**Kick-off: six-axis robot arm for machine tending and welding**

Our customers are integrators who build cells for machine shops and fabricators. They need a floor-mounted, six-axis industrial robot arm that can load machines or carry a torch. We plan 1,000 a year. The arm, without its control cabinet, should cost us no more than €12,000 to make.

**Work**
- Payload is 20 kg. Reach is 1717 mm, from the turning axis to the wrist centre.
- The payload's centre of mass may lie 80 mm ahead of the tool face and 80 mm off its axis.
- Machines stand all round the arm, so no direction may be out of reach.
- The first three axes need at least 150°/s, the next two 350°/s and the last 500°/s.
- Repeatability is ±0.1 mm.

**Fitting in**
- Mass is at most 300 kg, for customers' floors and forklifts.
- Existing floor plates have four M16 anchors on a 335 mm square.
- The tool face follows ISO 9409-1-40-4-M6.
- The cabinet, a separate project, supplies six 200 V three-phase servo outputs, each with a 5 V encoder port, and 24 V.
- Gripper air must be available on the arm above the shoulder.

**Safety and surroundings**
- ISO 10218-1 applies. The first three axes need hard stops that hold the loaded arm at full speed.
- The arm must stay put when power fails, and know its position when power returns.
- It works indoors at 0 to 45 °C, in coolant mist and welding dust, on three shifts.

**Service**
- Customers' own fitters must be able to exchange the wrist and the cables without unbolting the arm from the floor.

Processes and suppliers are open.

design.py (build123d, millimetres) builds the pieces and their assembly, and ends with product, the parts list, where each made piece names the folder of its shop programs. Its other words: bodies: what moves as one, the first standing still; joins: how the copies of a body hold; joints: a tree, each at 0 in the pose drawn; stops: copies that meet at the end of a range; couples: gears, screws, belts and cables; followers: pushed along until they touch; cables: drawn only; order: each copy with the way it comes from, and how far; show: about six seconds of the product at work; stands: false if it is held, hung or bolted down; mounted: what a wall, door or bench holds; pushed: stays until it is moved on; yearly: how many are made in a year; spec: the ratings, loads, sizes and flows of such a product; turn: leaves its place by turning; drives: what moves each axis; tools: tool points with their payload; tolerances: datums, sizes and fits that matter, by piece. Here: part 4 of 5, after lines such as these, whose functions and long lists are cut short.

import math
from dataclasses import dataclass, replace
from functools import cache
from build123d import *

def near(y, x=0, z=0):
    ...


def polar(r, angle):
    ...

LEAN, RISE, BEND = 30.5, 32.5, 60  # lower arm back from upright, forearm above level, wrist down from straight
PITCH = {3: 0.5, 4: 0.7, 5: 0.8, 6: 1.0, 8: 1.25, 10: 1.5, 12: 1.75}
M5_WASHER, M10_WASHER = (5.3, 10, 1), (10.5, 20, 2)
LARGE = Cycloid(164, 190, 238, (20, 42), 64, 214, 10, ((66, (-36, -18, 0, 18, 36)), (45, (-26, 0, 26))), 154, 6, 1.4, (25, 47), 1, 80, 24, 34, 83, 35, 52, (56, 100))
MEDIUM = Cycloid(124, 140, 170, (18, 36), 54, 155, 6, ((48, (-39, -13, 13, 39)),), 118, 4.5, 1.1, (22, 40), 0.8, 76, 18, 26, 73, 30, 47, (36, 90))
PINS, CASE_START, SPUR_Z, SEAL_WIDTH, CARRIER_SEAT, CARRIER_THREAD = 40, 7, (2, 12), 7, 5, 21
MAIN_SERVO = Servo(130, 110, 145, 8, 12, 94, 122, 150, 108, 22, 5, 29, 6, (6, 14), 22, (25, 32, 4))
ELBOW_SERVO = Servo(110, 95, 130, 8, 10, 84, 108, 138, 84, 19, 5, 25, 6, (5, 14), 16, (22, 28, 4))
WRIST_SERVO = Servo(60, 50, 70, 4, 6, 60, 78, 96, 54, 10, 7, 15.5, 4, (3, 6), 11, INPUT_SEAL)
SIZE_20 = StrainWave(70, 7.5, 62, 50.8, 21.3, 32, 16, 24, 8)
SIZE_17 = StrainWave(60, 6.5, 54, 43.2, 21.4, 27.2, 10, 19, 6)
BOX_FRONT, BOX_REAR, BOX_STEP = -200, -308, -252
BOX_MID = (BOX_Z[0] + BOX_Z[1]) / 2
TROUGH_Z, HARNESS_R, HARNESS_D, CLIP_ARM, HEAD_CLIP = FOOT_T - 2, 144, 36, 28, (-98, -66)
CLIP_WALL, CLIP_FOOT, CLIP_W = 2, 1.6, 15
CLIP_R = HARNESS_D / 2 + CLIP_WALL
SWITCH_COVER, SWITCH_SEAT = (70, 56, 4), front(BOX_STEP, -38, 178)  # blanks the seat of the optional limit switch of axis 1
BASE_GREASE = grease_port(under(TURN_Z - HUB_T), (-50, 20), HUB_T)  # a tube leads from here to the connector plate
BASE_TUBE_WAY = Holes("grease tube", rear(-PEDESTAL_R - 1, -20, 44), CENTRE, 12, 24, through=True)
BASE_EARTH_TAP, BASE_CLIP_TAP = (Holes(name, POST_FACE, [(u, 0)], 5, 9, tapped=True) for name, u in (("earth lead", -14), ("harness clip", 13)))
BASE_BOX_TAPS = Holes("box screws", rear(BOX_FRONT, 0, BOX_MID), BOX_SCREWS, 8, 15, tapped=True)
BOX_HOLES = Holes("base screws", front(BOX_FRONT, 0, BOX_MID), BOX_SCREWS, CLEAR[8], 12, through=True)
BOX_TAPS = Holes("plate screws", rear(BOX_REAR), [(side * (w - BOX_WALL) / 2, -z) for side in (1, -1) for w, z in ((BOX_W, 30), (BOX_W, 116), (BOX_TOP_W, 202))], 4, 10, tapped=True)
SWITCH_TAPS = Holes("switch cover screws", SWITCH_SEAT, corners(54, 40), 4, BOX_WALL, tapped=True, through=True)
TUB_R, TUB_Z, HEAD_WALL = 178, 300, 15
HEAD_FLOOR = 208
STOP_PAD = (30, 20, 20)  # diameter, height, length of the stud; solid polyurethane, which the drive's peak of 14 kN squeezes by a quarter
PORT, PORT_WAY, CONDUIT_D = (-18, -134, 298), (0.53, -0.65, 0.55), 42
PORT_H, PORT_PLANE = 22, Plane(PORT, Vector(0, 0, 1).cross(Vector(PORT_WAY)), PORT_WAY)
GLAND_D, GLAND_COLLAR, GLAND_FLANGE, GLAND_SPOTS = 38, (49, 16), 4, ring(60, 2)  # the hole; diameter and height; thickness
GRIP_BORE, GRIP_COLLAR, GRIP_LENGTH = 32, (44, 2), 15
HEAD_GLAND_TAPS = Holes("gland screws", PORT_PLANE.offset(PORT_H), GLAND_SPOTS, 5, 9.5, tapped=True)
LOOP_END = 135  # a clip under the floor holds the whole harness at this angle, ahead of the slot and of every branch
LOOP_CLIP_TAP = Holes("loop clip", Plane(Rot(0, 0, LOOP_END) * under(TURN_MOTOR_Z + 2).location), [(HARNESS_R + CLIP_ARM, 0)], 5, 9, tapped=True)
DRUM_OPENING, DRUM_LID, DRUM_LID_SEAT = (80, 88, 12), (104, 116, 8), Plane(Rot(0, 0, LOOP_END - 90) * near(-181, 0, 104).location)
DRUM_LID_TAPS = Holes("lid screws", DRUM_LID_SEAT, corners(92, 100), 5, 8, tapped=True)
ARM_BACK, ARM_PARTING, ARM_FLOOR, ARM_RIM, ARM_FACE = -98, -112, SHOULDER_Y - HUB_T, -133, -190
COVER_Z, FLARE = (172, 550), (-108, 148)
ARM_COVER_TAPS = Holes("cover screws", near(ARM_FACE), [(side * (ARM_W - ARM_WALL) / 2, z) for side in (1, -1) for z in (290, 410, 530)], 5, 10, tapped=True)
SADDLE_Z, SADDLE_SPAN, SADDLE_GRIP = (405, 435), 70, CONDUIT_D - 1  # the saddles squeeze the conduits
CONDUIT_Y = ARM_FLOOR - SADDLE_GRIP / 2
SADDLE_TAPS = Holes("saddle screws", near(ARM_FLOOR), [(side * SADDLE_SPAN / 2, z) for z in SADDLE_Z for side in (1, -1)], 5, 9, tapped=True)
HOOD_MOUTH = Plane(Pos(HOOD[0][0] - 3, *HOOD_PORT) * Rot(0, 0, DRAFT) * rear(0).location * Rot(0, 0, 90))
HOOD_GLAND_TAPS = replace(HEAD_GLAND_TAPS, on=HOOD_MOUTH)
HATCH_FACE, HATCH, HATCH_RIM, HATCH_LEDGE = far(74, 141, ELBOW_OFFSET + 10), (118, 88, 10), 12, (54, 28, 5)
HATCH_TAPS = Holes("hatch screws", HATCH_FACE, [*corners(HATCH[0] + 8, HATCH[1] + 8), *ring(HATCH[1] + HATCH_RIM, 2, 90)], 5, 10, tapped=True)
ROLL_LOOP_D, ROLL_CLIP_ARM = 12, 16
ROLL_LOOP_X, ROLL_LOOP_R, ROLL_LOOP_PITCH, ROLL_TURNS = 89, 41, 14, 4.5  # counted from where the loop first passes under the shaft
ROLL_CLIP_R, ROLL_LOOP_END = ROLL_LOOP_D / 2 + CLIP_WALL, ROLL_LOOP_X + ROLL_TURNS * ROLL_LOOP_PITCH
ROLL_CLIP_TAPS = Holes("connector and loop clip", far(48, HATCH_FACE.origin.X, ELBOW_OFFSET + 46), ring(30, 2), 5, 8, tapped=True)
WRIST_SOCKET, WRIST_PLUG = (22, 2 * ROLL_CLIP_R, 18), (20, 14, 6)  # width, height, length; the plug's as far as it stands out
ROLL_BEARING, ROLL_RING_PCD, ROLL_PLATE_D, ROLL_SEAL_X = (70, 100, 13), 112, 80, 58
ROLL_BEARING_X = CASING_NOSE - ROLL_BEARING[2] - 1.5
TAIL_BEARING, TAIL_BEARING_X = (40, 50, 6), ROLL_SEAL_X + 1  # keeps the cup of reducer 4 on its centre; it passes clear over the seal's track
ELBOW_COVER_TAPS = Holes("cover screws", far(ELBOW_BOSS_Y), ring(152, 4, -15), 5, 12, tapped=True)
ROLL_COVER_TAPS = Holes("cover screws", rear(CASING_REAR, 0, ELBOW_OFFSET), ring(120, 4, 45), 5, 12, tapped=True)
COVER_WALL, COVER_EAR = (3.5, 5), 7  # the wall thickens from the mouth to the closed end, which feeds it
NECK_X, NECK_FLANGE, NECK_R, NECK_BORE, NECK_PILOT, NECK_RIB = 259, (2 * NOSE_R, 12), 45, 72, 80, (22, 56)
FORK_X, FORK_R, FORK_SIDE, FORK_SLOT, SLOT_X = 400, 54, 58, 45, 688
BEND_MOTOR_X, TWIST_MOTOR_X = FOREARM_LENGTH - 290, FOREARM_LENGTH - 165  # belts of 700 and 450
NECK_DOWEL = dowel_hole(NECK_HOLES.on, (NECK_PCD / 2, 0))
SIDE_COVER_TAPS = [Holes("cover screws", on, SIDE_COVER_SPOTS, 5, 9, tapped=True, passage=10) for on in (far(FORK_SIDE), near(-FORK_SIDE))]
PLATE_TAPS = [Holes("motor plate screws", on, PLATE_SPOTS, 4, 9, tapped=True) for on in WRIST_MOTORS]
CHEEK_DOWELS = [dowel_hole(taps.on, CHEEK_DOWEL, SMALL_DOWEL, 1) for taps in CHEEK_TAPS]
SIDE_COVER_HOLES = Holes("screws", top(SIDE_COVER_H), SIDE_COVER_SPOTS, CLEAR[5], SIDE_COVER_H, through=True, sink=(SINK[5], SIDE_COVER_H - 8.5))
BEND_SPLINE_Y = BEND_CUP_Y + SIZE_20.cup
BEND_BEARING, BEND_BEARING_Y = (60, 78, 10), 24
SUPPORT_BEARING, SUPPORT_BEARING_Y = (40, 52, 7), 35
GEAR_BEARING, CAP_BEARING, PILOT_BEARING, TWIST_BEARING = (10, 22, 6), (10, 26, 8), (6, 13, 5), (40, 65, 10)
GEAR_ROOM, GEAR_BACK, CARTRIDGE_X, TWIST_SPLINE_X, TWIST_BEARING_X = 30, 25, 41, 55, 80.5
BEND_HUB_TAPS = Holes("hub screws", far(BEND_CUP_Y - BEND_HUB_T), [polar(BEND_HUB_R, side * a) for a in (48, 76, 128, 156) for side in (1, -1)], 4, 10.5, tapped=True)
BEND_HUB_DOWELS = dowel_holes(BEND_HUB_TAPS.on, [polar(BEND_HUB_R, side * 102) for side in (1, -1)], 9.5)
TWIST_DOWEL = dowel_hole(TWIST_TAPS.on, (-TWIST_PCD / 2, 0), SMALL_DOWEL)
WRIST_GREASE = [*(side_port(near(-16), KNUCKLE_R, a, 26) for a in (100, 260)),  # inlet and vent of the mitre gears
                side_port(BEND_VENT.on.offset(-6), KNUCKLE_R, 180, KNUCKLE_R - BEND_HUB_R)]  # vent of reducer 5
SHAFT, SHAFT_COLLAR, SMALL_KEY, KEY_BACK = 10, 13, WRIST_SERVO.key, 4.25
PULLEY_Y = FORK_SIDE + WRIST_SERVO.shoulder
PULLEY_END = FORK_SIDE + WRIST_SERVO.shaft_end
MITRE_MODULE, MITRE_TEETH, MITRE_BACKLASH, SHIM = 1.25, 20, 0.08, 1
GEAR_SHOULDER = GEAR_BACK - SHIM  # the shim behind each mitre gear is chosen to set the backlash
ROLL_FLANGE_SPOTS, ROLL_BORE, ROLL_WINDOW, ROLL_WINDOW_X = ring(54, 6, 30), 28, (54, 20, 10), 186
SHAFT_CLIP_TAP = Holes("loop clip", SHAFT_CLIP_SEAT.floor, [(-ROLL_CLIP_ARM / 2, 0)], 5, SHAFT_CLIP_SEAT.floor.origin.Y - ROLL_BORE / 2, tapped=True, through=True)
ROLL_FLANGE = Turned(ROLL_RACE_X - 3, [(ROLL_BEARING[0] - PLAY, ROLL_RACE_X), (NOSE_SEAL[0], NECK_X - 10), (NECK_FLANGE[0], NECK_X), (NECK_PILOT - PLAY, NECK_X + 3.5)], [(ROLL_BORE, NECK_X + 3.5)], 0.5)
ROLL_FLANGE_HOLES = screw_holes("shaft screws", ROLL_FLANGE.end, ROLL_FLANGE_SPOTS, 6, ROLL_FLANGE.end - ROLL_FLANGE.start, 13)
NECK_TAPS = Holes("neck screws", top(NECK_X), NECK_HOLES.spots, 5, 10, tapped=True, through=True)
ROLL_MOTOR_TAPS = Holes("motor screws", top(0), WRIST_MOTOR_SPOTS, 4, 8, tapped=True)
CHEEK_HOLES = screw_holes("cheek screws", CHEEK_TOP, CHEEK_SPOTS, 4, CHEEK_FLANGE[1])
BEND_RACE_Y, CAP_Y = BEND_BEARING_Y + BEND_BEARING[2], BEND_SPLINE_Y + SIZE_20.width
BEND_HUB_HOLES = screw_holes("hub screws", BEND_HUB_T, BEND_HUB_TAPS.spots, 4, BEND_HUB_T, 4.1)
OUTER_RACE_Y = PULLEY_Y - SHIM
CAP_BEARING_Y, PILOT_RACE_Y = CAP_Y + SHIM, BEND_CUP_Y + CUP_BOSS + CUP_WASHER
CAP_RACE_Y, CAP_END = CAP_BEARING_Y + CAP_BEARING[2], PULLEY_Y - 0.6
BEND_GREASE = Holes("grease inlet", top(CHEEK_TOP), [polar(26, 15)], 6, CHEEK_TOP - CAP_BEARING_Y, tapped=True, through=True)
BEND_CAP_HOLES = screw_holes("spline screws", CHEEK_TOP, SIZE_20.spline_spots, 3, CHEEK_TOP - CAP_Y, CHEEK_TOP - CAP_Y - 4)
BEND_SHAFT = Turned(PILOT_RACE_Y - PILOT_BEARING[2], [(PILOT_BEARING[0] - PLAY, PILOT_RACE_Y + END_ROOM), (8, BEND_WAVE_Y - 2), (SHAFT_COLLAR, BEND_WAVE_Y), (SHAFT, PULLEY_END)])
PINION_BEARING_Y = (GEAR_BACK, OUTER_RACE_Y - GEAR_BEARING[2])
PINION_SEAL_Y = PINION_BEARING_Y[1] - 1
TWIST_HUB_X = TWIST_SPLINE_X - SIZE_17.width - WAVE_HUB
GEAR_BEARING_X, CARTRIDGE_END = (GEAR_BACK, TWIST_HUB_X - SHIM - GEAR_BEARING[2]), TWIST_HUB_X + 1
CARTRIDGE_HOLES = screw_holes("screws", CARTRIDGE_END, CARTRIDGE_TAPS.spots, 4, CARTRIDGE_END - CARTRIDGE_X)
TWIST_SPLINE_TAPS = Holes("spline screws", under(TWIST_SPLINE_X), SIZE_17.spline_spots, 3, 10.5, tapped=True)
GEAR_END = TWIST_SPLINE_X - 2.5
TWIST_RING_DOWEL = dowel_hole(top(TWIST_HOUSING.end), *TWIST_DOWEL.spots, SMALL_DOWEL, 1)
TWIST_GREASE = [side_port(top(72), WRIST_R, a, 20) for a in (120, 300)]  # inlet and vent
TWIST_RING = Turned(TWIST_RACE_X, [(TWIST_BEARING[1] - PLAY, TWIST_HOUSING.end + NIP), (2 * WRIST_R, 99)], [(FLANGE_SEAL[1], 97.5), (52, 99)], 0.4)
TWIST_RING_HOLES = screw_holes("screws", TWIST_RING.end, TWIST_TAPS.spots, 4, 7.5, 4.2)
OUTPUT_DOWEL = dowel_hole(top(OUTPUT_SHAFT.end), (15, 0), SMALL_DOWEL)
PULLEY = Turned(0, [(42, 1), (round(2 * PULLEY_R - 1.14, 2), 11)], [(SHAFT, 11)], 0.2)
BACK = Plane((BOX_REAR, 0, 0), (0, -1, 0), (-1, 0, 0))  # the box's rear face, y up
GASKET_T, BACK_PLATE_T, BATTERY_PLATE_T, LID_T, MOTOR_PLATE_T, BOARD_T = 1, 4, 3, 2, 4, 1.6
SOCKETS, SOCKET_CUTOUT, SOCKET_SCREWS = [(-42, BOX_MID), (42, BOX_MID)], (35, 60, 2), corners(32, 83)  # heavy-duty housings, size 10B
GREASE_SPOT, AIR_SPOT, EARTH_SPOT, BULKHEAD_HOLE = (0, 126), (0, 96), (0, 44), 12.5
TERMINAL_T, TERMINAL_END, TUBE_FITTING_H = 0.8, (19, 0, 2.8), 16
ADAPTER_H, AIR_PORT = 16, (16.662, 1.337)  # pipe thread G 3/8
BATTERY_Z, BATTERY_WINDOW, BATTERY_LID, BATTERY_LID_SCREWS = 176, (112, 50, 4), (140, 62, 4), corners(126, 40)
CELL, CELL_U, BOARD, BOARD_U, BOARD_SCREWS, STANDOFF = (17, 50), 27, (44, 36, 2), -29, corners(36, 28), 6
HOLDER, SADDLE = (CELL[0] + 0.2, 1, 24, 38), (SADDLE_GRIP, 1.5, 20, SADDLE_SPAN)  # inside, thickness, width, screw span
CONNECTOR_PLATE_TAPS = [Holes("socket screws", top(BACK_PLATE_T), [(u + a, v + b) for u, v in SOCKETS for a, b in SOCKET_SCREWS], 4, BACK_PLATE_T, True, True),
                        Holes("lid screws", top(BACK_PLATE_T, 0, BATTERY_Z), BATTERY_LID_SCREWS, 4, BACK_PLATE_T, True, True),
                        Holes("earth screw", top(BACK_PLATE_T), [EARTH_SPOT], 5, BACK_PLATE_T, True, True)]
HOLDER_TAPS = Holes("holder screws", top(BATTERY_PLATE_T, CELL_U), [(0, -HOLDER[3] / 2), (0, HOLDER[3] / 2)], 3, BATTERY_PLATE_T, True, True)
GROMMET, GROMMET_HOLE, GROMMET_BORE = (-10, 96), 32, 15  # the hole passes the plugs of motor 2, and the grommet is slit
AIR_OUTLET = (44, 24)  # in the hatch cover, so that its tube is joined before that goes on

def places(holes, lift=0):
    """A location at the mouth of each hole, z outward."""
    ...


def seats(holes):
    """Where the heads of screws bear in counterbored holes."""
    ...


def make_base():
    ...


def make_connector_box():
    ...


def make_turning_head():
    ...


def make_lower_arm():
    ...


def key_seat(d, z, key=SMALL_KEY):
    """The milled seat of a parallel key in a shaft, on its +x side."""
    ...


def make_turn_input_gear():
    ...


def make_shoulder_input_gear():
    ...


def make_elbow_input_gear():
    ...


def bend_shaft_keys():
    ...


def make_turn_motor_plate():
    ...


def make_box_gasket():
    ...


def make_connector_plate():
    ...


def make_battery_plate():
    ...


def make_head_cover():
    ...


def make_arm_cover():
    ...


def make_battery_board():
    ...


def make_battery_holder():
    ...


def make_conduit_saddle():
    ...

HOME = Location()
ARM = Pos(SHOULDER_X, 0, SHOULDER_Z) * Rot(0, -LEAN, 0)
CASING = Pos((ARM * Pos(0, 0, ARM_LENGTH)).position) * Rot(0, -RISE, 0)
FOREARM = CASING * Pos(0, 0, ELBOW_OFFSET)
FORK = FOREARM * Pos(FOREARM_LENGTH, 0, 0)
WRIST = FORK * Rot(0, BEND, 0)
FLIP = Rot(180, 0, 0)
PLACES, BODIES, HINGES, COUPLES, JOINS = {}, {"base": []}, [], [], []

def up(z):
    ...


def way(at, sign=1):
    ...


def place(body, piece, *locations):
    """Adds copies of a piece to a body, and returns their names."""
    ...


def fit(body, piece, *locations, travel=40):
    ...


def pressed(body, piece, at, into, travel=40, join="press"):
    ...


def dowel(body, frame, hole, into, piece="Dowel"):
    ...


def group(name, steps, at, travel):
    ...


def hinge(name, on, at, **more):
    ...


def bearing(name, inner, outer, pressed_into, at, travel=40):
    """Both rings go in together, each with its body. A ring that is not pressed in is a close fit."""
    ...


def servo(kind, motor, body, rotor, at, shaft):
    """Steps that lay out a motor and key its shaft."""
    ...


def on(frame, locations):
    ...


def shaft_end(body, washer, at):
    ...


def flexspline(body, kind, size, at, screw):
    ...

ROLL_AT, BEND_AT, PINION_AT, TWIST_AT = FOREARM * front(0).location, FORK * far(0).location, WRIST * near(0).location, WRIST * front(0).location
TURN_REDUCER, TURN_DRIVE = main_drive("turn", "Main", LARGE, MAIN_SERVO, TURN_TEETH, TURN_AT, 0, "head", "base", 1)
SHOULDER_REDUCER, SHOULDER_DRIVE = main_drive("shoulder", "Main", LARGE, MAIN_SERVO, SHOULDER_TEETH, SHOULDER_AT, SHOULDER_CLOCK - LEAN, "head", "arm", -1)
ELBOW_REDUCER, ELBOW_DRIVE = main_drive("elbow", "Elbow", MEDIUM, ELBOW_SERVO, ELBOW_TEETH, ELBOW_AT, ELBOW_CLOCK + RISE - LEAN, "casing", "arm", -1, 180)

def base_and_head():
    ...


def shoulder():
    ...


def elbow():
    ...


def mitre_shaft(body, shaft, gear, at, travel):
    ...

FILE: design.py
def wrist():
    spline, turning = TWIST_AT * up(TWIST_SPLINE_X) * FLIP, "twist input"
    seats_of = turning, "wrist", "Gear cartridge-1"
    hinge(turning, "wrist", TWIST_AT * up(GEAR_BACK))
    COUPLES.append({"follows": turning, "drive": "twist", "ratio": -50, "between": ["Small wave generator-1", "Small flexspline-1"], "unit": True})
    cartridge = [fit("wrist", "Gear cartridge", TWIST_AT), bearing("Gear bearing", *seats_of, TWIST_AT * up(GEAR_BEARING_X[0]), -20), fit(turning, "Gear spacer", TWIST_AT),
                 bearing("Gear bearing", *seats_of, TWIST_AT * up(GEAR_BEARING_X[1])), fit(turning, "Shim", TWIST_AT * up(GEAR_SHOULDER), travel=-20),
                 *mitre_shaft(turning, "Gear shaft", "Bevel gear", TWIST_AT, -40), fit(turning, "Shim", TWIST_AT * up(TWIST_HUB_X - SHIM)),
                 {"put": place(turning, "Wrist key", key := TWIST_AT * key_seat(SHAFT, GEAR_END - KEY_BACK).floor.location), "path": [way(key, 2.5), way(TWIST_AT, 20)]}]
    clamp = [fit("wrist", "Twist clamp ring", TWIST_AT), pressed("wrist", "Flange seal", TWIST_AT * up(TWIST_RING.inside[0][1]) * FLIP, "Twist clamp ring-1")]
    # Cup and circular spline are meshed on the bench, in plain view; the wave generator enters last, turned slowly, as this unit goes on
    output = [fit("wrist", "Twist housing", TWIST_AT), dowel("wrist", TWIST_AT, TWIST_RING_DOWEL, "Twist housing-1", "Small dowel"),
              bearing("Twist bearing", "flange", "wrist", None, TWIST_AT * up(TWIST_BEARING_X)),
              fit("flange", "Output shaft", TWIST_AT, travel=-40), dowel("flange", TWIST_AT, OUTPUT_DOWEL, "Output shaft-1", "Small dowel"), fit("flange", "Tool flange", TWIST_AT),
              *flexspline("flange", "Small", SIZE_17, spline, "Flange screw"), fit("wrist", "Small circular spline", spline, travel=30),
              fit("wrist", "Twist spline screw", *on(TWIST_AT, places(TWIST_SPLINE_TAPS, SIZE_17.width))), *(fit("wrist", "Small grease plug", *on(TWIST_AT, places(port))) for port in TWIST_GREASE)]
    # Both dowels of the bend hub must bear: once it is screwed down, a reamer goes through hub and casting together, and the dowels are pressed in after it
    return [fit("wrist", "Wrist body", WRIST), fit("wrist", "Bend hub", hub := WRIST * BEND_HUB_TAPS.on.location), fit("wrist", "Hub screw", *on(hub, seats(BEND_HUB_HOLES))),
            dowel("wrist", WRIST, BEND_HUB_DOWELS, "Wrist body-1"), bearing("Bend bearing", "forearm", "wrist", "Wrist body-1", BEND_AT * up(BEND_BEARING_Y)),
            bearing("Support bearing", "forearm", "wrist", "Wrist body-1", PINION_AT * up(SUPPORT_BEARING_Y)), *(fit("wrist", "Small grease plug", *on(WRIST, places(port))) for port in WRIST_GREASE),
            *group("gear cartridge", cartridge, TWIST_AT, 60), fit("wrist", "Cartridge screw", *on(TWIST_AT, places(CARTRIDGE_HOLES))), dowel("wrist", WRIST, TWIST_DOWEL, "Wrist body-1", "Small dowel"),
            fit(turning, "Small wave generator", spline, travel=-30), *shaft_end(turning, "Shaft washer", spline * FLIP),
            *group("twist output", output, TWIST_AT, 40), *group("twist clamp ring", clamp, TWIST_AT, 30), fit("wrist", "Twist housing screw", *on(TWIST_AT, seats(TWIST_RING_HOLES)), travel=70)]


def forearm():
    near_cheek, spline, turning = FORK * near(0).location, BEND_AT * up(BEND_SPLINE_Y), "bend input"
    in_cap, in_housing = (turning, "forearm", "Bend cap-1"), ("pinion", "forearm", "Pinion housing-1")
    hinge(turning, "forearm", BEND_AT * up(OUTER_RACE_Y))
    # The pinion's bearings sit in the forearm; its angle is counted from the wrist, on the same axis, where its mate turns
    hinge("pinion", "wrist", PINION_AT * up(OUTER_RACE_Y))
    steps = [fit("forearm", "Forearm", FOREARM), dowel("forearm", FOREARM, NECK_DOWEL, "Forearm-1"), *(dowel("forearm", FOREARM, hole, "Forearm-1", "Small dowel") for hole in CHEEK_DOWELS),
             pressed("forearm", "Blanking plug", ROLL_AT * up(SLOT_X + 0.5), "Forearm-1", 180), *group("wrist", wrist(), TWIST_AT, 130)]
    hub_key, pulley_key = (BEND_AT * seat.floor.location for seat in bend_shaft_keys())
    shaft = [fit(turning, "Bend shaft", BEND_AT), fit(turning, "Wrist key", hub_key, travel=10), fit(turning, "Large wave generator", BEND_AT * up(CAP_Y) * FLIP, travel=-40),
             fit(turning, "Shim", BEND_AT * up(CAP_Y))]
    cap = [fit("forearm", "Bend cap", BEND_AT), bearing("Cap bearing", *in_cap, BEND_AT * up(CAP_BEARING_Y), -20), pressed("forearm", "Input seal", BEND_AT * up(CAP_END) * FLIP, "Bend cap-1", -20),
           *group("bend shaft", shaft, BEND_AT, -40), fit(turning, "Seal sleeve", BEND_AT), fit("forearm", "Port plug", *on(BEND_AT, places(BEND_GREASE))),
           fit(turning, "Wrist key", pulley_key, travel=10), fit(turning, "Pulley", BEND_AT * up(PULLEY_Y))]
    pinion = [fit("forearm", "Pinion housing", near_cheek), bearing("Gear bearing", *in_housing, PINION_AT * up(PINION_BEARING_Y[0]), -20),
              pressed("forearm", "Input seal", near_cheek * up(PINION_SEAL_Y) * FLIP, "Pinion housing-1", -20), fit("pinion", "Shim", PINION_AT * up(GEAR_SHOULDER), travel=-20),
              *mitre_shaft("pinion", "Pinion shaft", "Bevel pinion", PINION_AT, -60), fit("pinion", "Pinion spacer", PINION_AT, travel=50),
              bearing("Pulley bearing", *in_housing, PINION_AT * up(PINION_BEARING_Y[1])), fit("pinion", "Shim", PINION_AT * up(OUTER_RACE_Y)),
              fit("pinion", "Wrist key", PINION_AT * key_seat(SHAFT, PULLEY_END - KEY_BACK).floor.location, travel=10), fit("pinion", "Pulley", PINION_AT * up(PULLEY_Y))]
    steps += [pressed("forearm", "Bend housing", BEND_AT, "Bend bearing inner ring-1", 50, join="glue"), fit("forearm", "Cheek screw", *on(BEND_AT, places(CHEEK_HOLES))),
              *flexspline("wrist", "Large", SIZE_20, spline * Rot(0, 0, BEND), "Cup screw"), fit("forearm", "Large circular spline", spline),
              bearing("Pilot bearing", turning, "wrist", "Large cup washer-2", BEND_AT * up(BEND_SHAFT.start)),
              *group("bend input", cap, BEND_AT, 40), fit("forearm", "Bend spline screw", *on(BEND_AT, seats(BEND_CAP_HOLES))),
              fit("forearm", "Cheek shim", near_cheek * up(FORK_SIDE)), *group("pinion housing", pinion, PINION_AT, 60), fit("forearm", "Cheek screw", *on(near_cheek, places(CHEEK_HOLES)))]
    COUPLES.extend([{"follows": turning, "drive": "bend", "ratio": -80, "between": ["Large wave generator-2", "Large flexspline-2"], "unit": True},
                    {"follows": "pinion", "drive": "twist input", "ratio": -1, "between": ["Bevel pinion-1", "Bevel gear-1"]}])
    for k, (axis, driven, taps) in enumerate(zip(("bend", "twist"), (turning, "pinion"), PLATE_TAPS), 1):
        side, rotor, belt = FOREARM * taps.on.location, f"{axis} rotor", f"{axis.title()} belt"
        drive = [*servo("Wrist", WRIST_SERVO, "forearm", rotor, side * FLIP, side * FLIP), fit("forearm", "Wrist motor plate", side),
                 fit("forearm", "Wrist motor screw", *on(side * FLIP, places(ROLL_MOTOR_TAPS, WRIST_SERVO.ear)), travel=100), fit(rotor, "Pulley", side * up(WRIST_SERVO.shoulder))]
        steps += [*group(f"{axis} motor", drive, side, 110), fit("forearm", "Tension washer", *on(FOREARM, places(taps, MOTOR_PLATE_T))),
                  fit("forearm", "Tension screw", *on(FOREARM, places(taps, MOTOR_PLATE_T + 0.8))),
                  fit("forearm", belt, side * up(WRIST_SERVO.shoulder + 1.5), travel=20)]
        for body, copy in ((driven, k), (rotor, k + 2)):  # the belt slides on before the pulleys get their outer rims
            steps += shaft_end(body, "Pulley rim", PLACES["Pulley"][copy - 1] * up(PULLEY.end))
        COUPLES.append({"follows": rotor, "drive": driven, "between": [f"Pulley-{k + 2}", f"Pulley-{k}"], "belt": f"{belt}-1"})
    flange = [fit("forearm", "Roll flange", ROLL_AT), pressed("forearm", "Cable bush", ROLL_AT * up(ROLL_FLANGE.end), "Roll flange-1")]
    neck = [{"put": place("forearm", piece, ROLL_AT * Pos(u, v, NECK_X + NECK_FLANGE[1] + lift)), "path": [way(ROLL_AT, 25), list((ROLL_AT * Pos(u, v)).position - ROLL_AT.position)]}
            for u, v in NECK_TAPS.spots for piece, lift in (("Neck washer", 0), ("Neck screw", M5_WASHER[2]))]
    return [*group("roll flange", flange, ROLL_AT, 40), fit("forearm", "Roll flange screw", *on(ROLL_AT, seats(ROLL_FLANGE_HOLES))),
            *group("forearm", steps, ROLL_AT, 40), *neck]


BACK_PLATE = BACK.location * up(GASKET_T)
LID = BACK_PLATE * Pos(0, BATTERY_Z, BACK_PLATE_T + GASKET_T)
STUD_TERMINALS = [BACK_PLATE * Pos(*EARTH_SPOT) * FLIP * up(k * TERMINAL_T) * Rot(0, 0, angle) for k, angle in enumerate((-90, 25))]
BASE_TERMINAL, BASE_CLIP = places(BASE_EARTH_TAP)[0] * Rot(0, 0, 120), places(BASE_CLIP_TAP)[0] * Rot(0, 0, 90)
LOOP_CLIP, SHAFT_CLIP = places(LOOP_CLIP_TAP)[0] * Rot(0, 0, 180), ROLL_AT * places(SHAFT_CLIP_TAP)[0]
WRIST_CONNECTOR, LEDGE_CLIP = (CASING * at * Rot(0, 0, 90) for at in places(ROLL_CLIP_TAPS))
BOARD_AT, CELL_AT = LID * FLIP * Pos(BOARD_U, 0, STANDOFF), LID * FLIP * Pos(CELL_U, 0, CELL[0] / 2)


def box_and_covers():
    sockets, lid_screws, earth = CONNECTOR_PLATE_TAPS
    air, grease = (BACK_PLATE * Pos(*spot, BACK_PLATE_T) for spot in (AIR_SPOT, GREASE_SPOT))
    panel = [fit("base", "Connector plate", BACK_PLATE), fit("base", "Air fitting", air), fit("base", "Grease inlet", grease),
             fit("base", "Bulkhead nut", *(at * up(-BACK_PLATE_T) * FLIP for at in (air, grease))), fit("base", "Grease plug", grease * up(ADAPTER_H)),
             *(fit("base", "Earth terminal", at) for at in STUD_TERMINALS), fit("base", "Earth screw", STUD_TERMINALS[1] * up(TERMINAL_T)),
             fit("base", "Earth washer", *on(BACK_PLATE, places(earth))), fit("base", "Earth nut", *on(BACK_PLATE, places(earth, 1)))]
    lid = [fit("base", "Battery plate", LID), fit("base", "Standoff", *(BOARD_AT * Pos(*spot, -STANDOFF) for spot in BOARD_SCREWS)), fit("base", "Battery board", BOARD_AT),
           fit("base", "Board screw", *(BOARD_AT * Pos(*spot, BOARD_T) for spot in BOARD_SCREWS)), fit("base", "Battery", CELL_AT),
           fit("base", "Battery holder", LID * FLIP * Pos(CELL_U, 0) * Rot(0, 0, 90)), fit("base", "Holder screw", *on(LID * FLIP, places(HOLDER_TAPS, HOLDER[1] - BATTERY_PLATE_T)))]
    box = [fit("base", "Connector box", HOME), fit("base", "Switch cover", SWITCH_SEAT.location), fit("base", "Switch cover screw", *places(SWITCH_TAPS, LID_T))]
    steps = [*group("connector box", box, BACK.location, 40), fit("base", "Box screw", *places(BASE_BOX_TAPS, BOX_HOLES.depth), travel=130),
             fit("base", "Box gasket", BACK.location), *group("connector plate", panel, BACK_PLATE, 40), fit("base", "Connector plate screw", *places(BOX_TAPS, GASKET_T + BACK_PLATE_T)),
             *(fit("base", name, BACK_PLATE * Pos(*spot, BACK_PLATE_T)) for name, spot in zip(("Power connector", "Encoder connector"), SOCKETS)),
             fit("base", "Panel screw", *on(BACK_PLATE, places(sockets, 4))),
             fit("base", "Battery gasket", LID * up(-GASKET_T)), *group("battery", lid, LID, 40), fit("base", "Panel screw", *on(BACK_PLATE, places(lid_screws, GASKET_T + BATTERY_PLATE_T))),
             fit("base", "Drum lid", DRUM_LID_SEAT.location), fit("base", "Head cover screw", *places(DRUM_LID_TAPS, LID_T)),
             fit("arm", "Conduit saddle", *(ARM * near(ARM_FLOOR, 0, z).location for z in SADDLE_Z), travel=70), fit("arm", "Saddle screw", *on(ARM, places(SADDLE_TAPS, SADDLE[1])), travel=70),
             fit("arm", "Arm cover", ARM * ARM_COVER_TAPS.on.location), fit("arm", "Arm cover screw", *on(ARM, places(ARM_COVER_TAPS, LID_T)))]
    for body, frame, taps in (("head", HOME, HEAD_GLAND_TAPS), ("casing", CASING, HOOD_GLAND_TAPS)):
        steps += [*(fit(body, piece, frame * taps.on.location, travel=20) for piece in ("Harness grip", "Conduit gland")), fit(body, "Gland screw", *on(frame, places(taps, GLAND_FLANGE)), travel=25)]
    hatch = CASING * HATCH_FACE.location
    outlet = [fit("casing", "Hatch cover", hatch), fit("casing", "Air fitting", hatch * Pos(*AIR_OUTLET, LID_T)), fit("casing", "Bulkhead nut", hatch * Pos(*AIR_OUTLET) * FLIP)]
    steps += [*group("hatch cover", outlet, hatch, 80), fit("casing", "Hatch screw", *on(CASING, places(HATCH_TAPS, LID_T)))]
    for name, taps in (("Elbow motor cover", ELBOW_COVER_TAPS), ("Roll motor cover", ROLL_COVER_TAPS)):
        steps += [fit("casing", name, CASING * taps.on.location, travel=130), fit("casing", "Motor cover screw", *on(CASING, places(taps, COVER_EAR)), travel=140)]
    for taps in SIDE_COVER_TAPS:
        side = FOREARM * taps.on.location
        steps += [fit("forearm", "Forearm cover", side), fit("forearm", "Forearm cover screw", *on(side, seats(SIDE_COVER_HOLES)))]
    return steps


ORDER = [*base_and_head(), *shoulder(), *elbow(), *forearm(), *box_and_covers()]


# ================================================================ harness
def via(body, frame, *points):
    """Stations of a route: each is x, y, z and the direction there, in the link's frame."""
    return [(body, (frame * Pos(p[:3])).position, ((frame * Pos(p[3:])).position - frame.position).normalized()) for p in points]


def round_drum(angle, z, sense, climb=0, r=HARNESS_R):
    return (*polar(r, angle), z, *polar(sense, angle + 90), climb)


def bight(angle):
    """A station of the half circle that joins the two runs of the drum's loop."""
    r, (along, climb) = (UPPER_RUN - LOWER_RUN) / 2, polar(1, angle)
    return round_drum(BIGHT - math.degrees(r * climb / HARNESS_R), LOWER_RUN + r - r * along, -along, climb)


def round_shaft(angle):
    """A station of the turns round the roll shaft, counted from its underside."""
    down, across = polar(1, angle)
    return ROLL_LOOP_X + ROLL_LOOP_PITCH * angle / 360, -ROLL_LOOP_R * across, -ROLL_LOOP_R * down, ROLL_LOOP_PITCH / (2 * math.pi * ROLL_LOOP_R), -down, across


def held(body, frame, *stations, sense=1):
    """Stations on the line through one of the roll loop's clips, or through its connector."""
    return via(body, frame, *((ROLL_CLIP_ARM, y, ROLL_CLIP_R, 0, sense, 0) for y in stations))


def strand(route, radius, angle):
    """One line's way in a bundle that follows the route without twisting."""
    before, stations = route[0][2], []
    side = (Vector(0, 0, 1) - before * before.Z).normalized()
    for body, point, along in route:
        side, before = side - (before + along) * side.dot(along) / (1 + before.dot(along)), along
        u, v = polar(radius, angle)
        stations.append((body, point + side * u + along.cross(side) * v, along))
    return stations


def cable(d, finish, *routes):
    return {"d": d, "finish": finish, "through": [[body, [round(v, 2) for v in point], [round(v, 3) for v in along]] for route in routes for body, point, along in route]}


# A loop that rolls in the drum takes up the turn. All its lines lie in one greased sleeve of braided polyamide, which is clipped at both ends and runs on through the head's slot
LOWER_RUN, UPPER_RUN, BIGHT = TROUGH_Z + HARNESS_D / 2 + 1, LOOP_CLIP_TAP.on.origin.Z - CLIP_R, 12
DRUM_LOOP = (via("base", HOME, (-170, -17, 73, 1, 0, -0.05), (-138, -4, 70, 1, 1.15, -0.05)) + via("base", BASE_CLIP, (CLIP_ARM, 0, CLIP_R, 0, -1, 0))
             + via("base", HOME, round_drum(135, 57, -1, -0.3, 134), round_drum(96, LOWER_RUN, -1, 0, 140), round_drum(54, LOWER_RUN, -1), *map(bight, (0, 45, 90)))
             + via("head", HOME, bight(135), bight(180), *(round_drum(LOOP_END - back, UPPER_RUN, 1) for back in (80, 40, 0)), round_drum(168, 196, 1, 0.6), (-138, -14, 221, 0.3, -1, 0.4)))
HEAD_RUN = via("head", HOME, (*HEAD_CLIP, HEAD_FLOOR + CLIP_R, 1, -1, 0), (*PORT_PLANE.offset(-10).origin, *PORT_WAY))
# The lower conduit bows out from the arm and passes the shoulder's axis: 670 long from gland to saddle, where the longest reach takes 640
LOWER_CONDUIT = (via("head", HOME, *((*PORT_PLANE.offset(h).origin, *PORT_WAY) for h in (PORT_H + GLAND_FLANGE, PORT_H + GLAND_COLLAR[1])), (67, -231, 379, 0.57, -0.44, 0.69))
                 + via("arm", ARM, (-26, -245, 27, 0.44, 0.25, 0.86), (-7, -167, COVER_Z[0], 0, 0.36, 0.93), (-4, CONDUIT_Y, 260, 0.04, 0, 1), (0, CONDUIT_Y, SADDLE_Z[0] - SADDLE[2] / 2, 0, 0, 1)))
UPPER_CONDUIT = (via("arm", ARM, (0, CONDUIT_Y, SADDLE_Z[1] + SADDLE[2] / 2, 0, 0, 1), (-10, -158, 556, -0.25, -0.12, 1), (-35, -181, 705, 0.05, -0.1, 1))
                 + via("casing", ARM, (26, -146, 881, 0.6, 0.5, 0.65)) + via("casing", CASING, *((*HOOD_MOUTH.offset(h).origin, *-HOOD_MOUTH.z_dir) for h in (GLAND_COLLAR[1], GLAND_FLANGE))))
INLET = via("base", HOME, (-205, -14, BOX_MID, 1, -0.15, -0.05))
TRUNK = INLET + DRUM_LOOP + HEAD_RUN + LOWER_CONDUIT + UPPER_CONDUIT + via("casing", CASING * HOOD_MOUTH.location, (0, 0, 3 - GRIP_LENGTH, 0, 0, -1))
# Motors 5 and 6 have a harness of their own. Their jacketed cables from the base end at its connector, and do not move with the roll
WRIST_FEED = (via("casing", FOREARM, (187, -40, 33, 0.05, 1, 0.3), (190, 0, 39, 0.06, 1, 0), (192, 35, 33, 0, 1, -0.15))
              + held("casing", WRIST_CONNECTOR, -WRIST_SOCKET[2] / 2 - WRIST_PLUG[2]))
# The wrist harness is eight thin lines of fine-strand ETFE cores, loose in a greased sleeve of braided polyamide. Its turns between two clips take up the roll:
# at 200 degrees each way they close to a radius of 36 or open to 47, between shaft and wall. The other lines pass ahead of them and under them
ROLL_COIL = [round_shaft(angle) for angle in range(-60, round(360 * ROLL_TURNS) - 60, 60)]
ROLL_LOOP = (held("casing", WRIST_CONNECTOR, WRIST_SOCKET[2] / 2) + held("casing", LEDGE_CLIP, -CLIP_W / 2, CLIP_W / 2)
             + via("casing", FOREARM, (96, 52.5, 21.5, -1, -0.37, -0.93), (86.5, 44, 0, 0, -0.37, -0.93), *ROLL_COIL[:len(ROLL_COIL) // 2])
             + via("forearm", FOREARM, *ROLL_COIL[len(ROLL_COIL) // 2:], (ROLL_LOOP_END - 2, -35.5, 12.5, 0.1, 0.5, 0.87))
             + held("forearm", SHAFT_CLIP, CLIP_W / 2, -CLIP_W / 2, sense=-1)
             + via("forearm", FOREARM, (166, 31, 9, 1, -0.1, -0.9), (ROLL_WINDOW_X, 18, 0, 1, -1, 0.1), (ROLL_BEARING_X, 0, 0, 1, 0, 0), (NECK_X + 10, 0, 0, 1, 0, 0), (FORK_X, 0, 0, 1, 0, 0)))
# The lines of motor 5 leave the sleeve at the fork; it runs on over that motor with those of motor 6
WRIST_SLEEVE = ROLL_LOOP + via("forearm", FOREARM, *((BEND_MOTOR_X + side * WRIST_SERVO.frame / 2, 14, 36.5, 1, 0, 0) for side in (-1, 1)))
# To each power plug go two twisted triples: the phases, and earth with the brake pair. To each encoder go a screened data pair and a quad for 5 V and battery
POWER_LINES, ENCODER_LINES = ((3, 3), "black plastic"), ((2.8, 2.4), "dark grey plastic")
WRIST_LAY_R = 4  # from the sleeve's centre to each line
# For each plug of motors 5 and 6: its two lines, their angles in the sleeve, their way in it, and the plug's x and y
WRIST_TAILS = [(POWER_LINES, (270, 225), ROLL_LOOP, (467, -11)), (ENCODER_LINES, (180, 135), ROLL_LOOP, (467, -29)),
               (POWER_LINES, (90, 45), WRIST_SLEEVE, (592, 11)), (ENCODER_LINES, (315, 0), WRIST_SLEEVE, (592, 29))]
# From where each motor's power and encoder cable leave the trunk to their plugs
BRANCHES = [
    (via("head", HOME, (-119, -8, 237, 1, -0.5, 0.7), (-88, -8, 256, 1, 0.45, 0.9), (-75, 0, 288, 0, 0, 1)),
     via("head", HOME, (-106, -6, 256, 1, -0.8, 0.8), (-75, -28, TUB_Z, 0, -0.05, 1), (-75, -11, 327, 0, 1, 0.3))),
    (via("head", HOME, (-138, 12, 241, 0.5, -0.1, 1), (-109, 31, 273, 0.8, 1, 0.3), (-38, 83, 258, 1, 0.35, 0.35), (GROMMET[0], GROMMET[1] - 2.5, TUB_Z, 0, 0, 1), (75, 91, 494, 0, 0, 1)),
     via("head", HOME, (-156, 23, 240, 0.25, 0.25, 1), (-121, 61, 260, 1, 1, -0.1), (-44, 107, 257, 1, 0.35, 0.45), (GROMMET[0], GROMMET[1] + 5, TUB_Z, 0, 0, 1), (75, 119, 494, 0, 0, 1))),
    (via("casing", CASING, (186, -84, 141, 0.8, 1, -0.35), (181, -20, 107, 0.05, 1, -0.95), (150, 19, 73, -0.8, 0.3, -1), (96, 14, 24, -1, 0.15, -0.75), (63, 42, 1, -0.25, 1, -0.25), (62, 76, -3, 0, 1, 0)),
     via("casing", CASING, (186, -67, 130, -0.05, 1, -0.65), (174, -18, 100, -0.35, 1, -0.6), (146, 10, 67, -0.95, 0.2, -1), (93, 4, 12, -1, 0.15, -0.8), (64, 22, -8, -0.65, 1, -0.45),
         (63, 92, -26, 0, 1, 0), (62, 111, -8, 0, 0, 1))),
    (via("casing", CASING, (195, -71, 144, 0.15, 1, -0.45), (190, -12, 105, -0.25, 1, -0.4), (154, 26, 84, -1, 0.2, -0.4), (103, 18, 80, -1, -0.3, 0.2),
         (62, 11, 88, -1, 0, 0), (6, 11, 88, -1, 0, 0), (-58, 0, 105, -1, 0, 0)),
     via("casing", CASING, (191, -70, 126, -0.1, 1, -0.1), (191, -11, 98, -0.65, 1, -0.4), (151, 27, 72, -0.8, 0.3, -1), (100, 21, 69, -1, -0.05, 0.2),
         (62, 17, 88, -1, 0, 0), (6, 17, 88, -1, 0, 0), (-54, 3, 85, -1, -0.2, 0), (-81, 0, 102, -0.3, 0, 1))),
    (via("casing", CASING, (181, -94, 159, 0.8, 1, 0)) + strand(WRIST_FEED, 4.5, 180), via("casing", CASING, (195, -65, 161, -0.25, 1, 0.35)) + strand(WRIST_FEED, 4.5, 100)),
    (via("casing", CASING, (189, -79, 168, 0.5, 1, 0.25)) + strand(WRIST_FEED, 4.5, 20), via("casing", CASING, (189, -75, 174, -0.05, 1, 0.15)) + strand(WRIST_FEED, 4.5, 290))]
CONTACTS_X, BULKHEADS_X = BOX_REAR + 15, BOX_REAR + 7

# Supply rails, all but the last from the cabinet, which holds the six servo amplifiers:
#   200 V three-phase from each amplifier, by the power connector and that motor's power cable (U, V, W and earth; thin ETFE insulation for 150 C):
#       motors 1 and 2 take 18 A (54 A peak) on 2.5 mm2, motor 3 7.5 A (22 A) on 1.5 mm2, motors 4 to 6 2.8 A (8.5 A) on 0.5 mm2;
#   24 V, 4 A for the six spring-applied brakes, by a pair in each power cable. Each brake has its own contact and its own relay in the cabinet,
#       so that the pendant can release one axis alone without drive power; two more contacts are their return;
#   5 V, 1 A and a serial pair for the six encoders, by the encoder connector and each encoder cable;
#   3.6 V, 1 mA from the battery, by the diode, fuse and resistor on the battery board and the encoder cables, while the cabinet is off.
# To motors 5 and 6 all four rails go on through the wrist connector and the wrist harness, on the same sections of copper.
# The emergency stop and the gate switch drop two contactors in the cabinet, which cut the drives and the 24 V, so that the brakes close.
CABLES = [cable(CONDUIT_D, "black rubber", LOWER_CONDUIT, UPPER_CONDUIT), cable(HARNESS_D, "black plastic", DRUM_LOOP[1:]), cable(ROLL_LOOP_D, "black plastic", WRIST_SLEEVE),
          cable(6, "blue plastic", via("base", HOME, (BULKHEADS_X, 0, AIR_SPOT[1], 1, 0, 0)), TRUNK,
                via("casing", CASING, (191, -68, 148, 0.3, 1, -0.35), (196, -30, 123, 0, 1, -0.85), (194, 4, 109, -0.15, 1, 0)), via("casing", CASING * HATCH_FACE.location, (*AIR_OUTLET, -9, 0, 0, 1))),
          cable(6, "white plastic", via("base", HOME, (BULKHEADS_X, 0, GREASE_SPOT[1], 1, 0, 0), (-252, -22, 108, 1, -0.4, -0.4), (-190, -37, 72, 1, 0, -0.7), *((*BASE_TUBE_WAY.on.offset(h).origin, 1, 0, 0) for h in (0, -20))),
                via("base", places(BASE_GREASE)[0], (-20, 0, TUBE_FITTING_H + 20, 1, 0, 0), (0, 0, TUBE_FITTING_H, 0, 0, -1))),
          cable(3, "green plastic", via("base", HOME, (CONTACTS_X, 30, 52, 1, 0, 0), (CONTACTS_X + 13, 15, 64, 0, -0.7, 0.7), (CONTACTS_X - 1, 4, 76, -1, -0.4, 0)), via("base", STUD_TERMINALS[0], (*TERMINAL_END, -1, 0, 0))),
          cable(3, "green plastic", via("base", STUD_TERMINALS[1], (*TERMINAL_END, 1, 0, 0)), via("base", HOME, (-285, -32, 33, 1, 0, 0), (-205, -26, 48, 1, 0, 0), (-140, -33, 50, 1, 0, 0.2)),
                via("base", BASE_TERMINAL, (*TERMINAL_END, -1, 0, 0))),
          cable(2.5, "red plastic", via("base", HOME, (-303, -2, BATTERY_Z, 0, 1, 0), (-294, 5, BATTERY_Z, 1, 0, 0), (-284, 13, BATTERY_Z + 3, 0, 1, 0.3), (-297, 20, BATTERY_Z + 6, -1, 0, 0))),
          cable(2.5, "red plastic", via("base", HOME, (-297, 41, BATTERY_Z, 1, 0, 0), (-276, 20, 146, 0, -0.6, -0.8), (-274, -28, 112, 0, -0.8, -0.6), (CONTACTS_X, -42, 100, -1, 0, 0)))]
for k, (branches, power, angle) in enumerate(zip(BRANCHES, (10, 10, 8, 6, 6, 6), (150, 218, 88, 30, 332, 282))):
    for branch, (u, z), d, finish, seat in zip(branches, SOCKETS, (power, 5), ("black rubber", "dark grey plastic"), ((9, angle), (13.5, angle + 30))):
        contact = via("base", HOME, (CONTACTS_X, -u, z, 1, 0, 0))
        CABLES.append(cable(d, finish, strand(contact + (INLET + DRUM_LOOP[:-1] if k < 2 else TRUNK), *seat), branch))
for (sizes, finish), angles, sleeved, plug_at in WRIST_TAILS:
    for d, angle, side in zip(sizes, angles, (-1, 1)):
        CABLES.append(cable(d, finish, strand(sleeved, WRIST_LAY_R, angle), via("forearm", FOREARM, (*plug_at, side * d / 2, 1, 0, 0))))

# ================================================================ bill of materials
BLUE, BLACKENED, CHROMATE = "#1f74c8 paint", "blackened steel", "#9c9440 zinc steel"
GEAR_STEEL = "case-hardening steel 16MnCr5"
# Elbow casing, forearm and wrist body come from the foundry solution-treated and aged to T6
MADE = {
    "Base": ("ductile iron", BLUE),
    "Connector box": ("aluminium A356", BLUE),
    "Box gasket": ("rubber NBR", "black rubber"),
    "Battery gasket": ("rubber NBR", "black rubber"),
    "Switch cover": ("steel DC01", BLUE),
    "Turn stop": ("structural steel S355", BLACKENED),
    "Stop bush": ("steel C45", BLACKENED),
    "Crush tube": ("mild steel S235", "zinc steel"),
    "Loop shelf": ("steel DC01", "zinc steel"),
    "Drum lid": ("steel DC01", BLUE),
    "Hatch cover": ("steel DC01", BLUE),
    "Connector plate": ("steel DC01", BLUE),
    "Battery plate": ("steel DC01", BLUE),
    "Battery holder": ("steel DC01", "black paint"),
    "Battery board": ("FR4", "green plastic"),
    "Turning head": ("ductile iron", BLUE),
    "Head cover": ("steel DC01", BLUE),
    "Turn motor plate": ("steel C45", BLACKENED),
    "Turn input gear": (GEAR_STEEL, "ground steel"),
    "Shoulder input gear": (GEAR_STEEL, "ground steel"),
    "Elbow input gear": (GEAR_STEEL, "ground steel"),
    "Lower arm": ("ductile iron", BLUE),
    "Arm cover": ("steel DC01", BLUE),
    "Conduit saddle": ("steel DC01", "zinc steel"),
    "Elbow casing": ("aluminium A356", BLUE),
    "Elbow motor cover": ("aluminium A356", BLUE),
    "Roll motor cover": ("aluminium A356", BLUE),
    "Roll motor plate": ("aluminium 6061-T6", "aluminium"),
    "Roll shaft": ("steel C45", BLACKENED),
    "Roll clamp ring": ("steel C45", BLUE),
    "Roll flange": ("steel C45", BLUE),
    "Forearm": ("aluminium A356", BLUE),
    "Forearm cover": ("aluminium A356", BLUE),
    "Wrist motor plate": ("steel DC01", "zinc steel"),
    "Pulley": ("aluminium 7075-T6", "aluminium"),
    "Pulley rim": ("aluminium 7075-T6", "aluminium"),
    "Shaft washer": ("steel C45", BLACKENED),
    "Bend housing": ("steel C45", BLACKENED),
    "Bend cap": ("aluminium 7075-T6", "aluminium"),
    "Bend shaft": ("steel C45", BLACKENED),
    "Large cup washer": ("steel C45", BLACKENED),
    "Small cup washer": ("steel C45", BLACKENED),
    "Cheek shim": ("steel DC01", BLACKENED),
    "Pinion housing": ("aluminium 7075-T6", "aluminium"),
    "Pinion shaft": ("steel C45", BLACKENED),
    "Gear shaft": ("steel C45", BLACKENED),
    "Bend hub": ("steel C45", BLACKENED),
    "Pinion spacer": ("steel C45", "ground steel"),
    "Seal sleeve": ("steel C45", "ground steel"),
    "Gear spacer": ("steel C45", BLACKENED),
    "Gear cartridge": ("steel C45", BLACKENED),
    "Wrist body": ("aluminium A356", BLUE),
    "Twist housing": ("aluminium 7075-T6", BLUE),
    "Twist clamp ring": ("steel C45", CHROMATE),
    "Output shaft": ("alloy steel 42CrMo4", BLACKENED),  # quenched and tempered as sold
    "Tool flange": ("steel C45", "zinc steel"),
}
SCREWS = {
    "Carrier screw": ("ISO4762 M10x35", BLUE),
    "Main case screw": ("ISO4762 M10x25", BLUE),
    "Elbow case screw": ("ISO4762 M6x20", BLUE),
    "Main motor screw": ("ISO4762 M8x20", BLACKENED),
    "Motor plate screw": ("ISO4762 M6x16", BLACKENED),
    "Main gear screw": ("ISO4762 M6x65", BLACKENED),
    "Elbow gear screw": ("ISO4762 M6x60", BLACKENED),
    "Clamp ring screw": ("ISO4762 M4x12", BLUE),
    "Roll flange screw": ("ISO4762 M6x25", BLACKENED),
    "Roll spline screw": ("ISO4762 M3x20", BLACKENED),
    "Roll motor screw": ("ISO4762 M4x12", BLACKENED),
    "Cup screw": ("ISO4762 M5x16", BLACKENED),
    "Shaft end screw": ("ISO10642 M4x12", BLACKENED),
    "Neck screw": ("ISO4762 M5x20", BLUE),
    "Cheek screw": ("ISO4762 M4x12", BLACKENED),
    "Bend spline screw": ("ISO4762 M3x16", BLACKENED),
    "Wrist motor screw": ("ISO4762 M4x10", BLACKENED),
    "Tension screw": ("ISO4762 M4x12", BLACKENED),
    "Hub screw": ("ISO4762 M4x12", BLACKENED),
    "Cartridge screw": ("ISO7380 M4x12", BLACKENED),
    "Twist spline screw": ("ISO4762 M3x16", BLACKENED),
    "Flange screw": ("ISO4762 M5x25", BLACKENED),
    "Twist housing screw": ("ISO4762 M4x50", BLACKENED),
    "Box screw": ("ISO4762 M8x25", BLACKENED),
    "Connector plate screw": ("ISO4762 M4x12", BLUE),
    "Panel screw": ("ISO4762 M4x8", BLACKENED),
    "Earth screw": ("ISO4762 M5x16", "zinc steel"),
    "Frame earth screw": ("ISO4762 M5x8", "zinc steel"),
    "Switch cover screw": ("ISO4762 M4x10", CHROMATE),
    "Board screw": ("ISO4762 M3x6", BLACKENED),
    "Holder screw": ("ISO4762 M3x4", BLACKENED),
    "Head cover screw": ("ISO7380 M5x8", BLUE),
    "Shelf screw": ("ISO7380 M5x8", BLACKENED),
    "Stop screw": ("ISO4762 M10x35", BLACKENED),
    "Crush tube screw": ("ISO4762 M5x30", BLACKENED),
    "Gland screw": ("ISO4762 M5x12", BLUE),
    "Hatch screw": ("ISO7380 M5x10", BLUE),
    "Saddle screw": ("ISO4762 M5x8", BLACKENED),
    "Arm cover screw": ("ISO7380 M5x10", BLUE),
    "Motor cover screw": ("ISO4762 M5x16", BLUE),
    "Forearm cover screw": ("ISO4762 M5x16", BLUE),
}


def thread(d, start, end, at=(0, 0), male=False, pitch=None):
    return {"male": male, "d": d, "pitch": pitch or PITCH[d], "from": [*at, start], "to": [*at, end]}


def bought(name, material, finish, grams, *threads):
    return {"bought": name, "material": material, "finish": finish, "grams": grams, **({"threads": list(threads)} if threads else {})}


def reducer_parts(kind, unit, name, axes, grams):
    case, carrier, main_bearing, disc, crank = grams
    return {f"{kind} reducer case": bought(name, "alloy steel", BLUE, case),
            f"{kind} reducer carrier": bought(name, "alloy steel", "grey steel", carrier, *(thread(10, 0, CARRIER_THREAD, spot) for spot in unit.carrier_spots())),
            f"{kind} reducer bearing": bought(name, "bearing steel", "bright steel", main_bearing),
            f"{kind} reducer seal": bought(name, "rubber", "black rubber", 5),
            f"{kind} reducer disc": bought(name, "bearing steel", BLACKENED, disc),
            **{f"{axis} reducer crankshaft": bought(name, "alloy steel", "bright steel", crank) for axis in axes},
            f"{kind} case O-ring": {"bought": f"ORING {unit.body - 3.2:g}x2"},
            f"{kind} carrier O-ring": {"bought": f"ORING {unit.carrier - 10}x2"},
            f"{kind} oil seal": bought(f"rotary shaft seal {unit.hub} x {unit.seal} x 7, type A, nbr", "rubber", "black rubber", 17)}


def motor_parts(kind, motor, name, grams):
    end_thread = thread(motor.end_screw, -motor.shaft_end, 3 * motor.end_screw - motor.shaft_end)
    width, length = motor.key
    return {f"{kind} motor frame": bought(name, "aluminium", "black paint", round(0.2 * grams)),
            f"{kind} motor stator": bought(name, "electrical steel", "copper", round(0.37 * grams)),
            f"{kind} motor rotor": bought(name, "alloy steel", "bright steel", round(0.18 * grams), end_thread),
            f"{kind} motor bearing": bought(name, "bearing steel", "bright steel", round(0.022 * motor.shaft ** 2 * (motor.ear - 2))),
            f"{kind} motor brake": bought(name, "mild steel", "black paint", round(0.17 * grams)),
            f"{kind} motor encoder": bought(name, "aluminium", "black paint", round(0.05 * grams)),
            f"{kind} motor seal": bought(name, "rubber", "black rubber", 1),
            f"{kind} key": bought(f"parallel key DIN6885 A {width} x {width} x {length}", "steel C45", "bright steel", round(0.0072 * width * width * length, 1))}


def strain_wave_parts(kind, name, grams):
    return {f"{kind} {part}": bought(name, "alloy steel", "bright steel", g) for part, g in zip(("circular spline", "flexspline", "wave generator"), grams)}


def bearing_rings(kind, family, size, grams):
    name = f"{family} {size[0]} x {size[1]} x {size[2]}"
    return {f"{kind} bearing {side} ring": bought(name, "bearing steel", "ground steel", round(share * grams)) for side, share in (("inner", 0.3), ("outer", 0.7))}


BOUGHT = {
    **reducer_parts("Main", LARGE, "two-stage cycloidal reducer with main bearings, size 110, 1080 N m", ("Turn", "Shoulder"), (5800, 4800, 600, 1050, 500)),
    **reducer_parts("Elbow", MEDIUM, "two-stage cycloidal reducer with main bearings, size 42, 412 N m", ("Elbow",), (2000, 2450, 350, 520, 250)),
    # The motors are of a series for robots, ordered with short shafts
    **motor_parts("Main", MAIN_SERVO, "AC robot servo motor 200 V 3 kW, 9.5 N m at 3000 rpm, 4500 rpm top, short 130 frame, shaft 22 x 29 with oil seal, 24 V brake and absolute encoder", 9500),
    **motor_parts("Elbow", ELBOW_SERVO, "AC robot servo motor 200 V 1.2 kW, 4 N m at 3000 rpm, 4500 rpm top, short 110 frame, shaft 19 x 25 with oil seal, 24 V brake and absolute encoder", 5800),
    **motor_parts("Wrist", WRIST_SERVO, "AC robot servo motor 200 V 400 W, 1.27 N m at 3000 rpm, 6000 rpm top, short 60 frame, shaft 10 x 15.5 with oil seal, 24 V brake and absolute encoder", 1400),
    **strain_wave_parts("Large", "strain wave reducer, high-torque cup component set 20, 80 to 1, 44 N m", (110, 50, 100)),
    **strain_wave_parts("Small", "strain wave reducer, high-torque cup component set 17, 50 to 1, 21 N m", (65, 30, 60)),
    **bearing_rings("Roll", "crossed roller bearing", ROLL_BEARING, 350),
    **bearing_rings("Twist", "crossed roller bearing", TWIST_BEARING, 160),
    **bearing_rings("Bend", "sealed thin section ball bearing C3", BEND_BEARING, 104),
    **bearing_rings("Support", "sealed thin section ball bearing C3", SUPPORT_BEARING, 33),
    **bearing_rings("Tail", "sealed thin section ball bearing C3", TAIL_BEARING, 23),
    **bearing_rings("Pulley", "sealed ball bearing C3", GEAR_BEARING, 10),
    **{f"{kind} bearing {side} ring": {"bought": name} for kind, name in (("Gear", "BEARING 6900"), ("Cap", "BEARING 6000"), ("Pilot", "BEARING 686")) for side in ("inner", "outer")},
    **{f"Bevel {name}": bought(f"ground spiral mitre gear, module 1.25, 20 teeth, {hand} hand, bore 8, hardened", "alloy steel", "ground steel", 28) for name, hand in (("pinion", "left"), ("gear", "right"))},
    "Gear pin": {"bought": "ISO2338 3x16"},
    "Bend belt": bought("timing belt round-tooth 5 mm, 9 wide, endless, 700 long, 140 teeth", "rubber", "black rubber", 24) | {"flexible": True},
    "Twist belt": bought("timing belt round-tooth 5 mm, 9 wide, endless, 450 long, 90 teeth", "rubber", "black rubber", 15) | {"flexible": True},
    "Nose seal": bought("rotary shaft seal 75 x 90 x 8, nbr", "rubber", "black rubber", 26),
    "Flange seal": bought("rotary shaft seal 50 x 58 x 4, nbr", "rubber", "black rubber", 5),
    "Input seal": bought("rotary shaft seal 13 x 19 x 3, nbr", "rubber", "black rubber", 1),
    "Dowel": {"bought": "ISO2338 6x16"},
    "Small dowel": {"bought": "ISO2338 4x10"},
    "Diamond pin": bought("diamond locating pin, hardened and ground, shank 6 p6 x 8, head 5.94 x 8 with lands of 1", "bearing steel", "ground steel", 2.8),
    "Shim": bought("shim ring 10 x 13 x 1", "spring steel", "bright steel", 0.4),
    "Carrier washer": bought("sealing washer 10.7 x 16 x 1.5, hardened steel with a bonded lip", "alloy steel", BLUE, 1.1),
    **{f"{kind} washer": bought("sealing washer 6.7 x 11 x 1, hardened steel with a bonded lip", "alloy steel", "zinc steel", 0.4) for kind in ("Motor plate", "Gear")},
    "Neck washer": {"bought": "ISO7089 M5", "finish": BLUE},
    "Stop washer": {"bought": "ISO7089 M10"},
    "Tension washer": {"bought": "ISO7089 M4"},
    "Stop pin": bought("hardened dowel pin ISO8734 20 x 60", "bearing steel", BLUE, 146),
    "Stop sleeve": bought("polyurethane buffer sleeve 32 x 30 for a pin of 20, 95 Shore A", "rubber", BLUE, 18),
    "Stop pad": bought("solid polyurethane stop buffer 30 x 20, 95 Shore A, with M8 stud", "rubber", BLUE, 34, thread(8, 0, -STOP_PAD[2], male=True)),
    "Grease plug": bought("hexagon screw plug M10x1, thread coated with sealant", "brass", "brass", 10, thread(10, 0, -8, male=True, pitch=1)),
    "Port plug": bought("socket screw plug ISO4026 M6 x 6, thread coated with locking sealant", "alloy steel", BLACKENED, 1, thread(6, 0, -6, male=True)),
    "Small grease plug": bought("hexagon screw plug M6, thread coated with sealant", "brass", "brass", 3, thread(6, 0, -8, male=True)),
    "Eye bolt": bought("eye bolt DIN580 M10, 230 kg, steel C15E", "forged steel C15E", BLUE, 93, thread(10, 0, -17, male=True)),
    "Harness clip": bought("rubber-lined cable clip DIN3016, 36 x 15", "mild steel", "zinc steel", 15),
    "Loop clip": bought("rubber-lined cable clip DIN3016, 12 x 15", "mild steel", "zinc steel", 7),
    "Grommet": bought("slit rubber grommet for a 32 hole, bore 15, panel 2", "rubber", "black rubber", 7),
    "Window liner": bought("oval ribbed rubber grommet for a 54 x 20 slot, nbr", "rubber", "black rubber", 6),
    "Blanking plug": bought("ribbed rubber blanking plug for a 72 hole, nbr", "rubber", BLUE, 25),
    "Conduit gland": bought("two-screw flange gland for 42 corrugated conduit, with locking ring", "aluminium", BLUE, 34),
    "Harness grip": bought("slit rubber strain relief insert with collar, for a 38 hole, nbr", "rubber", "black rubber", 8),
    "Tube bush": bought("ribbed rubber grommet, bore 6, for a 12 hole, nbr", "rubber", "black rubber", 1),
    "Cable bush": bought("slit rubber cable bush, bore 11, for a 28 hole, nbr", "rubber", "black rubber", 10),
    "Power connector": bought("heavy-duty connector, bulkhead housing 10B with lever, modular insert with 6 contacts 40 A, 20 contacts 10 A and earth, 250 V", "aluminium", "grey paint", 190),
    "Encoder connector": bought("heavy-duty connector, bulkhead housing 10B with lever, 42 contacts, 250 V 10 A", "aluminium", "grey paint", 170),
    "Wrist connector": bought("keyed wire-to-wire connector with latch and steel mounting foot, 12 contacts 250 V 9 A and 14 signal contacts", "PBT-GF30 V0", "black plastic", 16),
    "Air fitting": bought("air port adapter G3/8 female to M12x1 male, for 6 mm tube", "brass", "brass", 33, thread(AIR_PORT[0], ADAPTER_H, 4, pitch=AIR_PORT[1]),
                          thread(12, 0, -12, male=True, pitch=1)),
    "Grease inlet": bought("port adapter M10x1 female to M12x1 male, for 6 mm tube", "brass", "brass", 30, thread(10, ADAPTER_H, 4, pitch=1), thread(12, 0, -12, male=True, pitch=1)),
    "Tube fitting": bought("straight tube fitting M10x1 for 6 mm grease tube, thread coated with sealant", "brass", "brass", 17, thread(10, 0, -8, male=True, pitch=1)),
    "Bulkhead nut": {"bought": "ISO4035 M12x1"},
    "Earth washer": {"bought": "ISO7089 M5"},
    "Earth nut": {"bought": "ISO7040 M5"},
    "Earth terminal": bought("crimp ring terminal M5 for 2.5 mm2", "copper", "zinc steel", 1.5),
    "Standoff": bought("hexagon standoff M3 x 6, male and female", "brass", "brass", 1.2, thread(3, 0, -3, male=True), thread(3, STANDOFF, 0.7)),
    "Battery": bought("lithium thionyl chloride primary cell ER17505, 3.6 V, pack in an insulating shrink sleeve, with leads and plug", "PVC", "purple plastic", 24),
}


if __name__ == "__main__":
    assembly = Compound(children=[
        *[at * make_base() for at in PLACES["Base"]],  # Base
        *[at * make_connector_box() for at in PLACES["Connector box"]],  # Connector box
        *[at * make_box_gasket() for at in PLACES["Box gasket"]],  # Box gasket
        *[at * make_connector_plate() for at in PLACES["Connector plate"]],  # Connector plate
        *[at * make_battery_plate() for at in PLACES["Battery plate"]],  # Battery plate
        *[at * make_battery_holder() for at in PLACES["Battery holder"]],  # Battery holder
        *[at * make_battery_board() for at in PLACES["Battery board"]],  # Battery board
        *[at * make_turning_head() for at in PLACES["Turning head"]],  # Turning head
        *[at * make_head_cover() for at in PLACES["Head cover"]],  # Head cover
        *[at * make_turn_motor_plate() for at in PLACES["Turn motor plate"]],  # Turn motor plate
        *[at * make_turn_input_gear() for at in PLACES["Turn input gear"]],  # Turn input gear
        *[at * make_shoulder_input_gear() for at in PLACES["Shoulder input gear"]],  # Shoulder input gear
        *[at * make_elbow_input_gear() for at in PLACES["Elbow input gear"]],  # Elbow input gear
        *[at * make_lower_arm() for at in PLACES["Lower arm"]],  # Lower arm
        *[at * make_arm_cover() for at in PLACES["Arm cover"]],  # Arm cover
        *[at * make_conduit_saddle() for at in PLACES["Conduit saddle"]],  # Conduit saddle
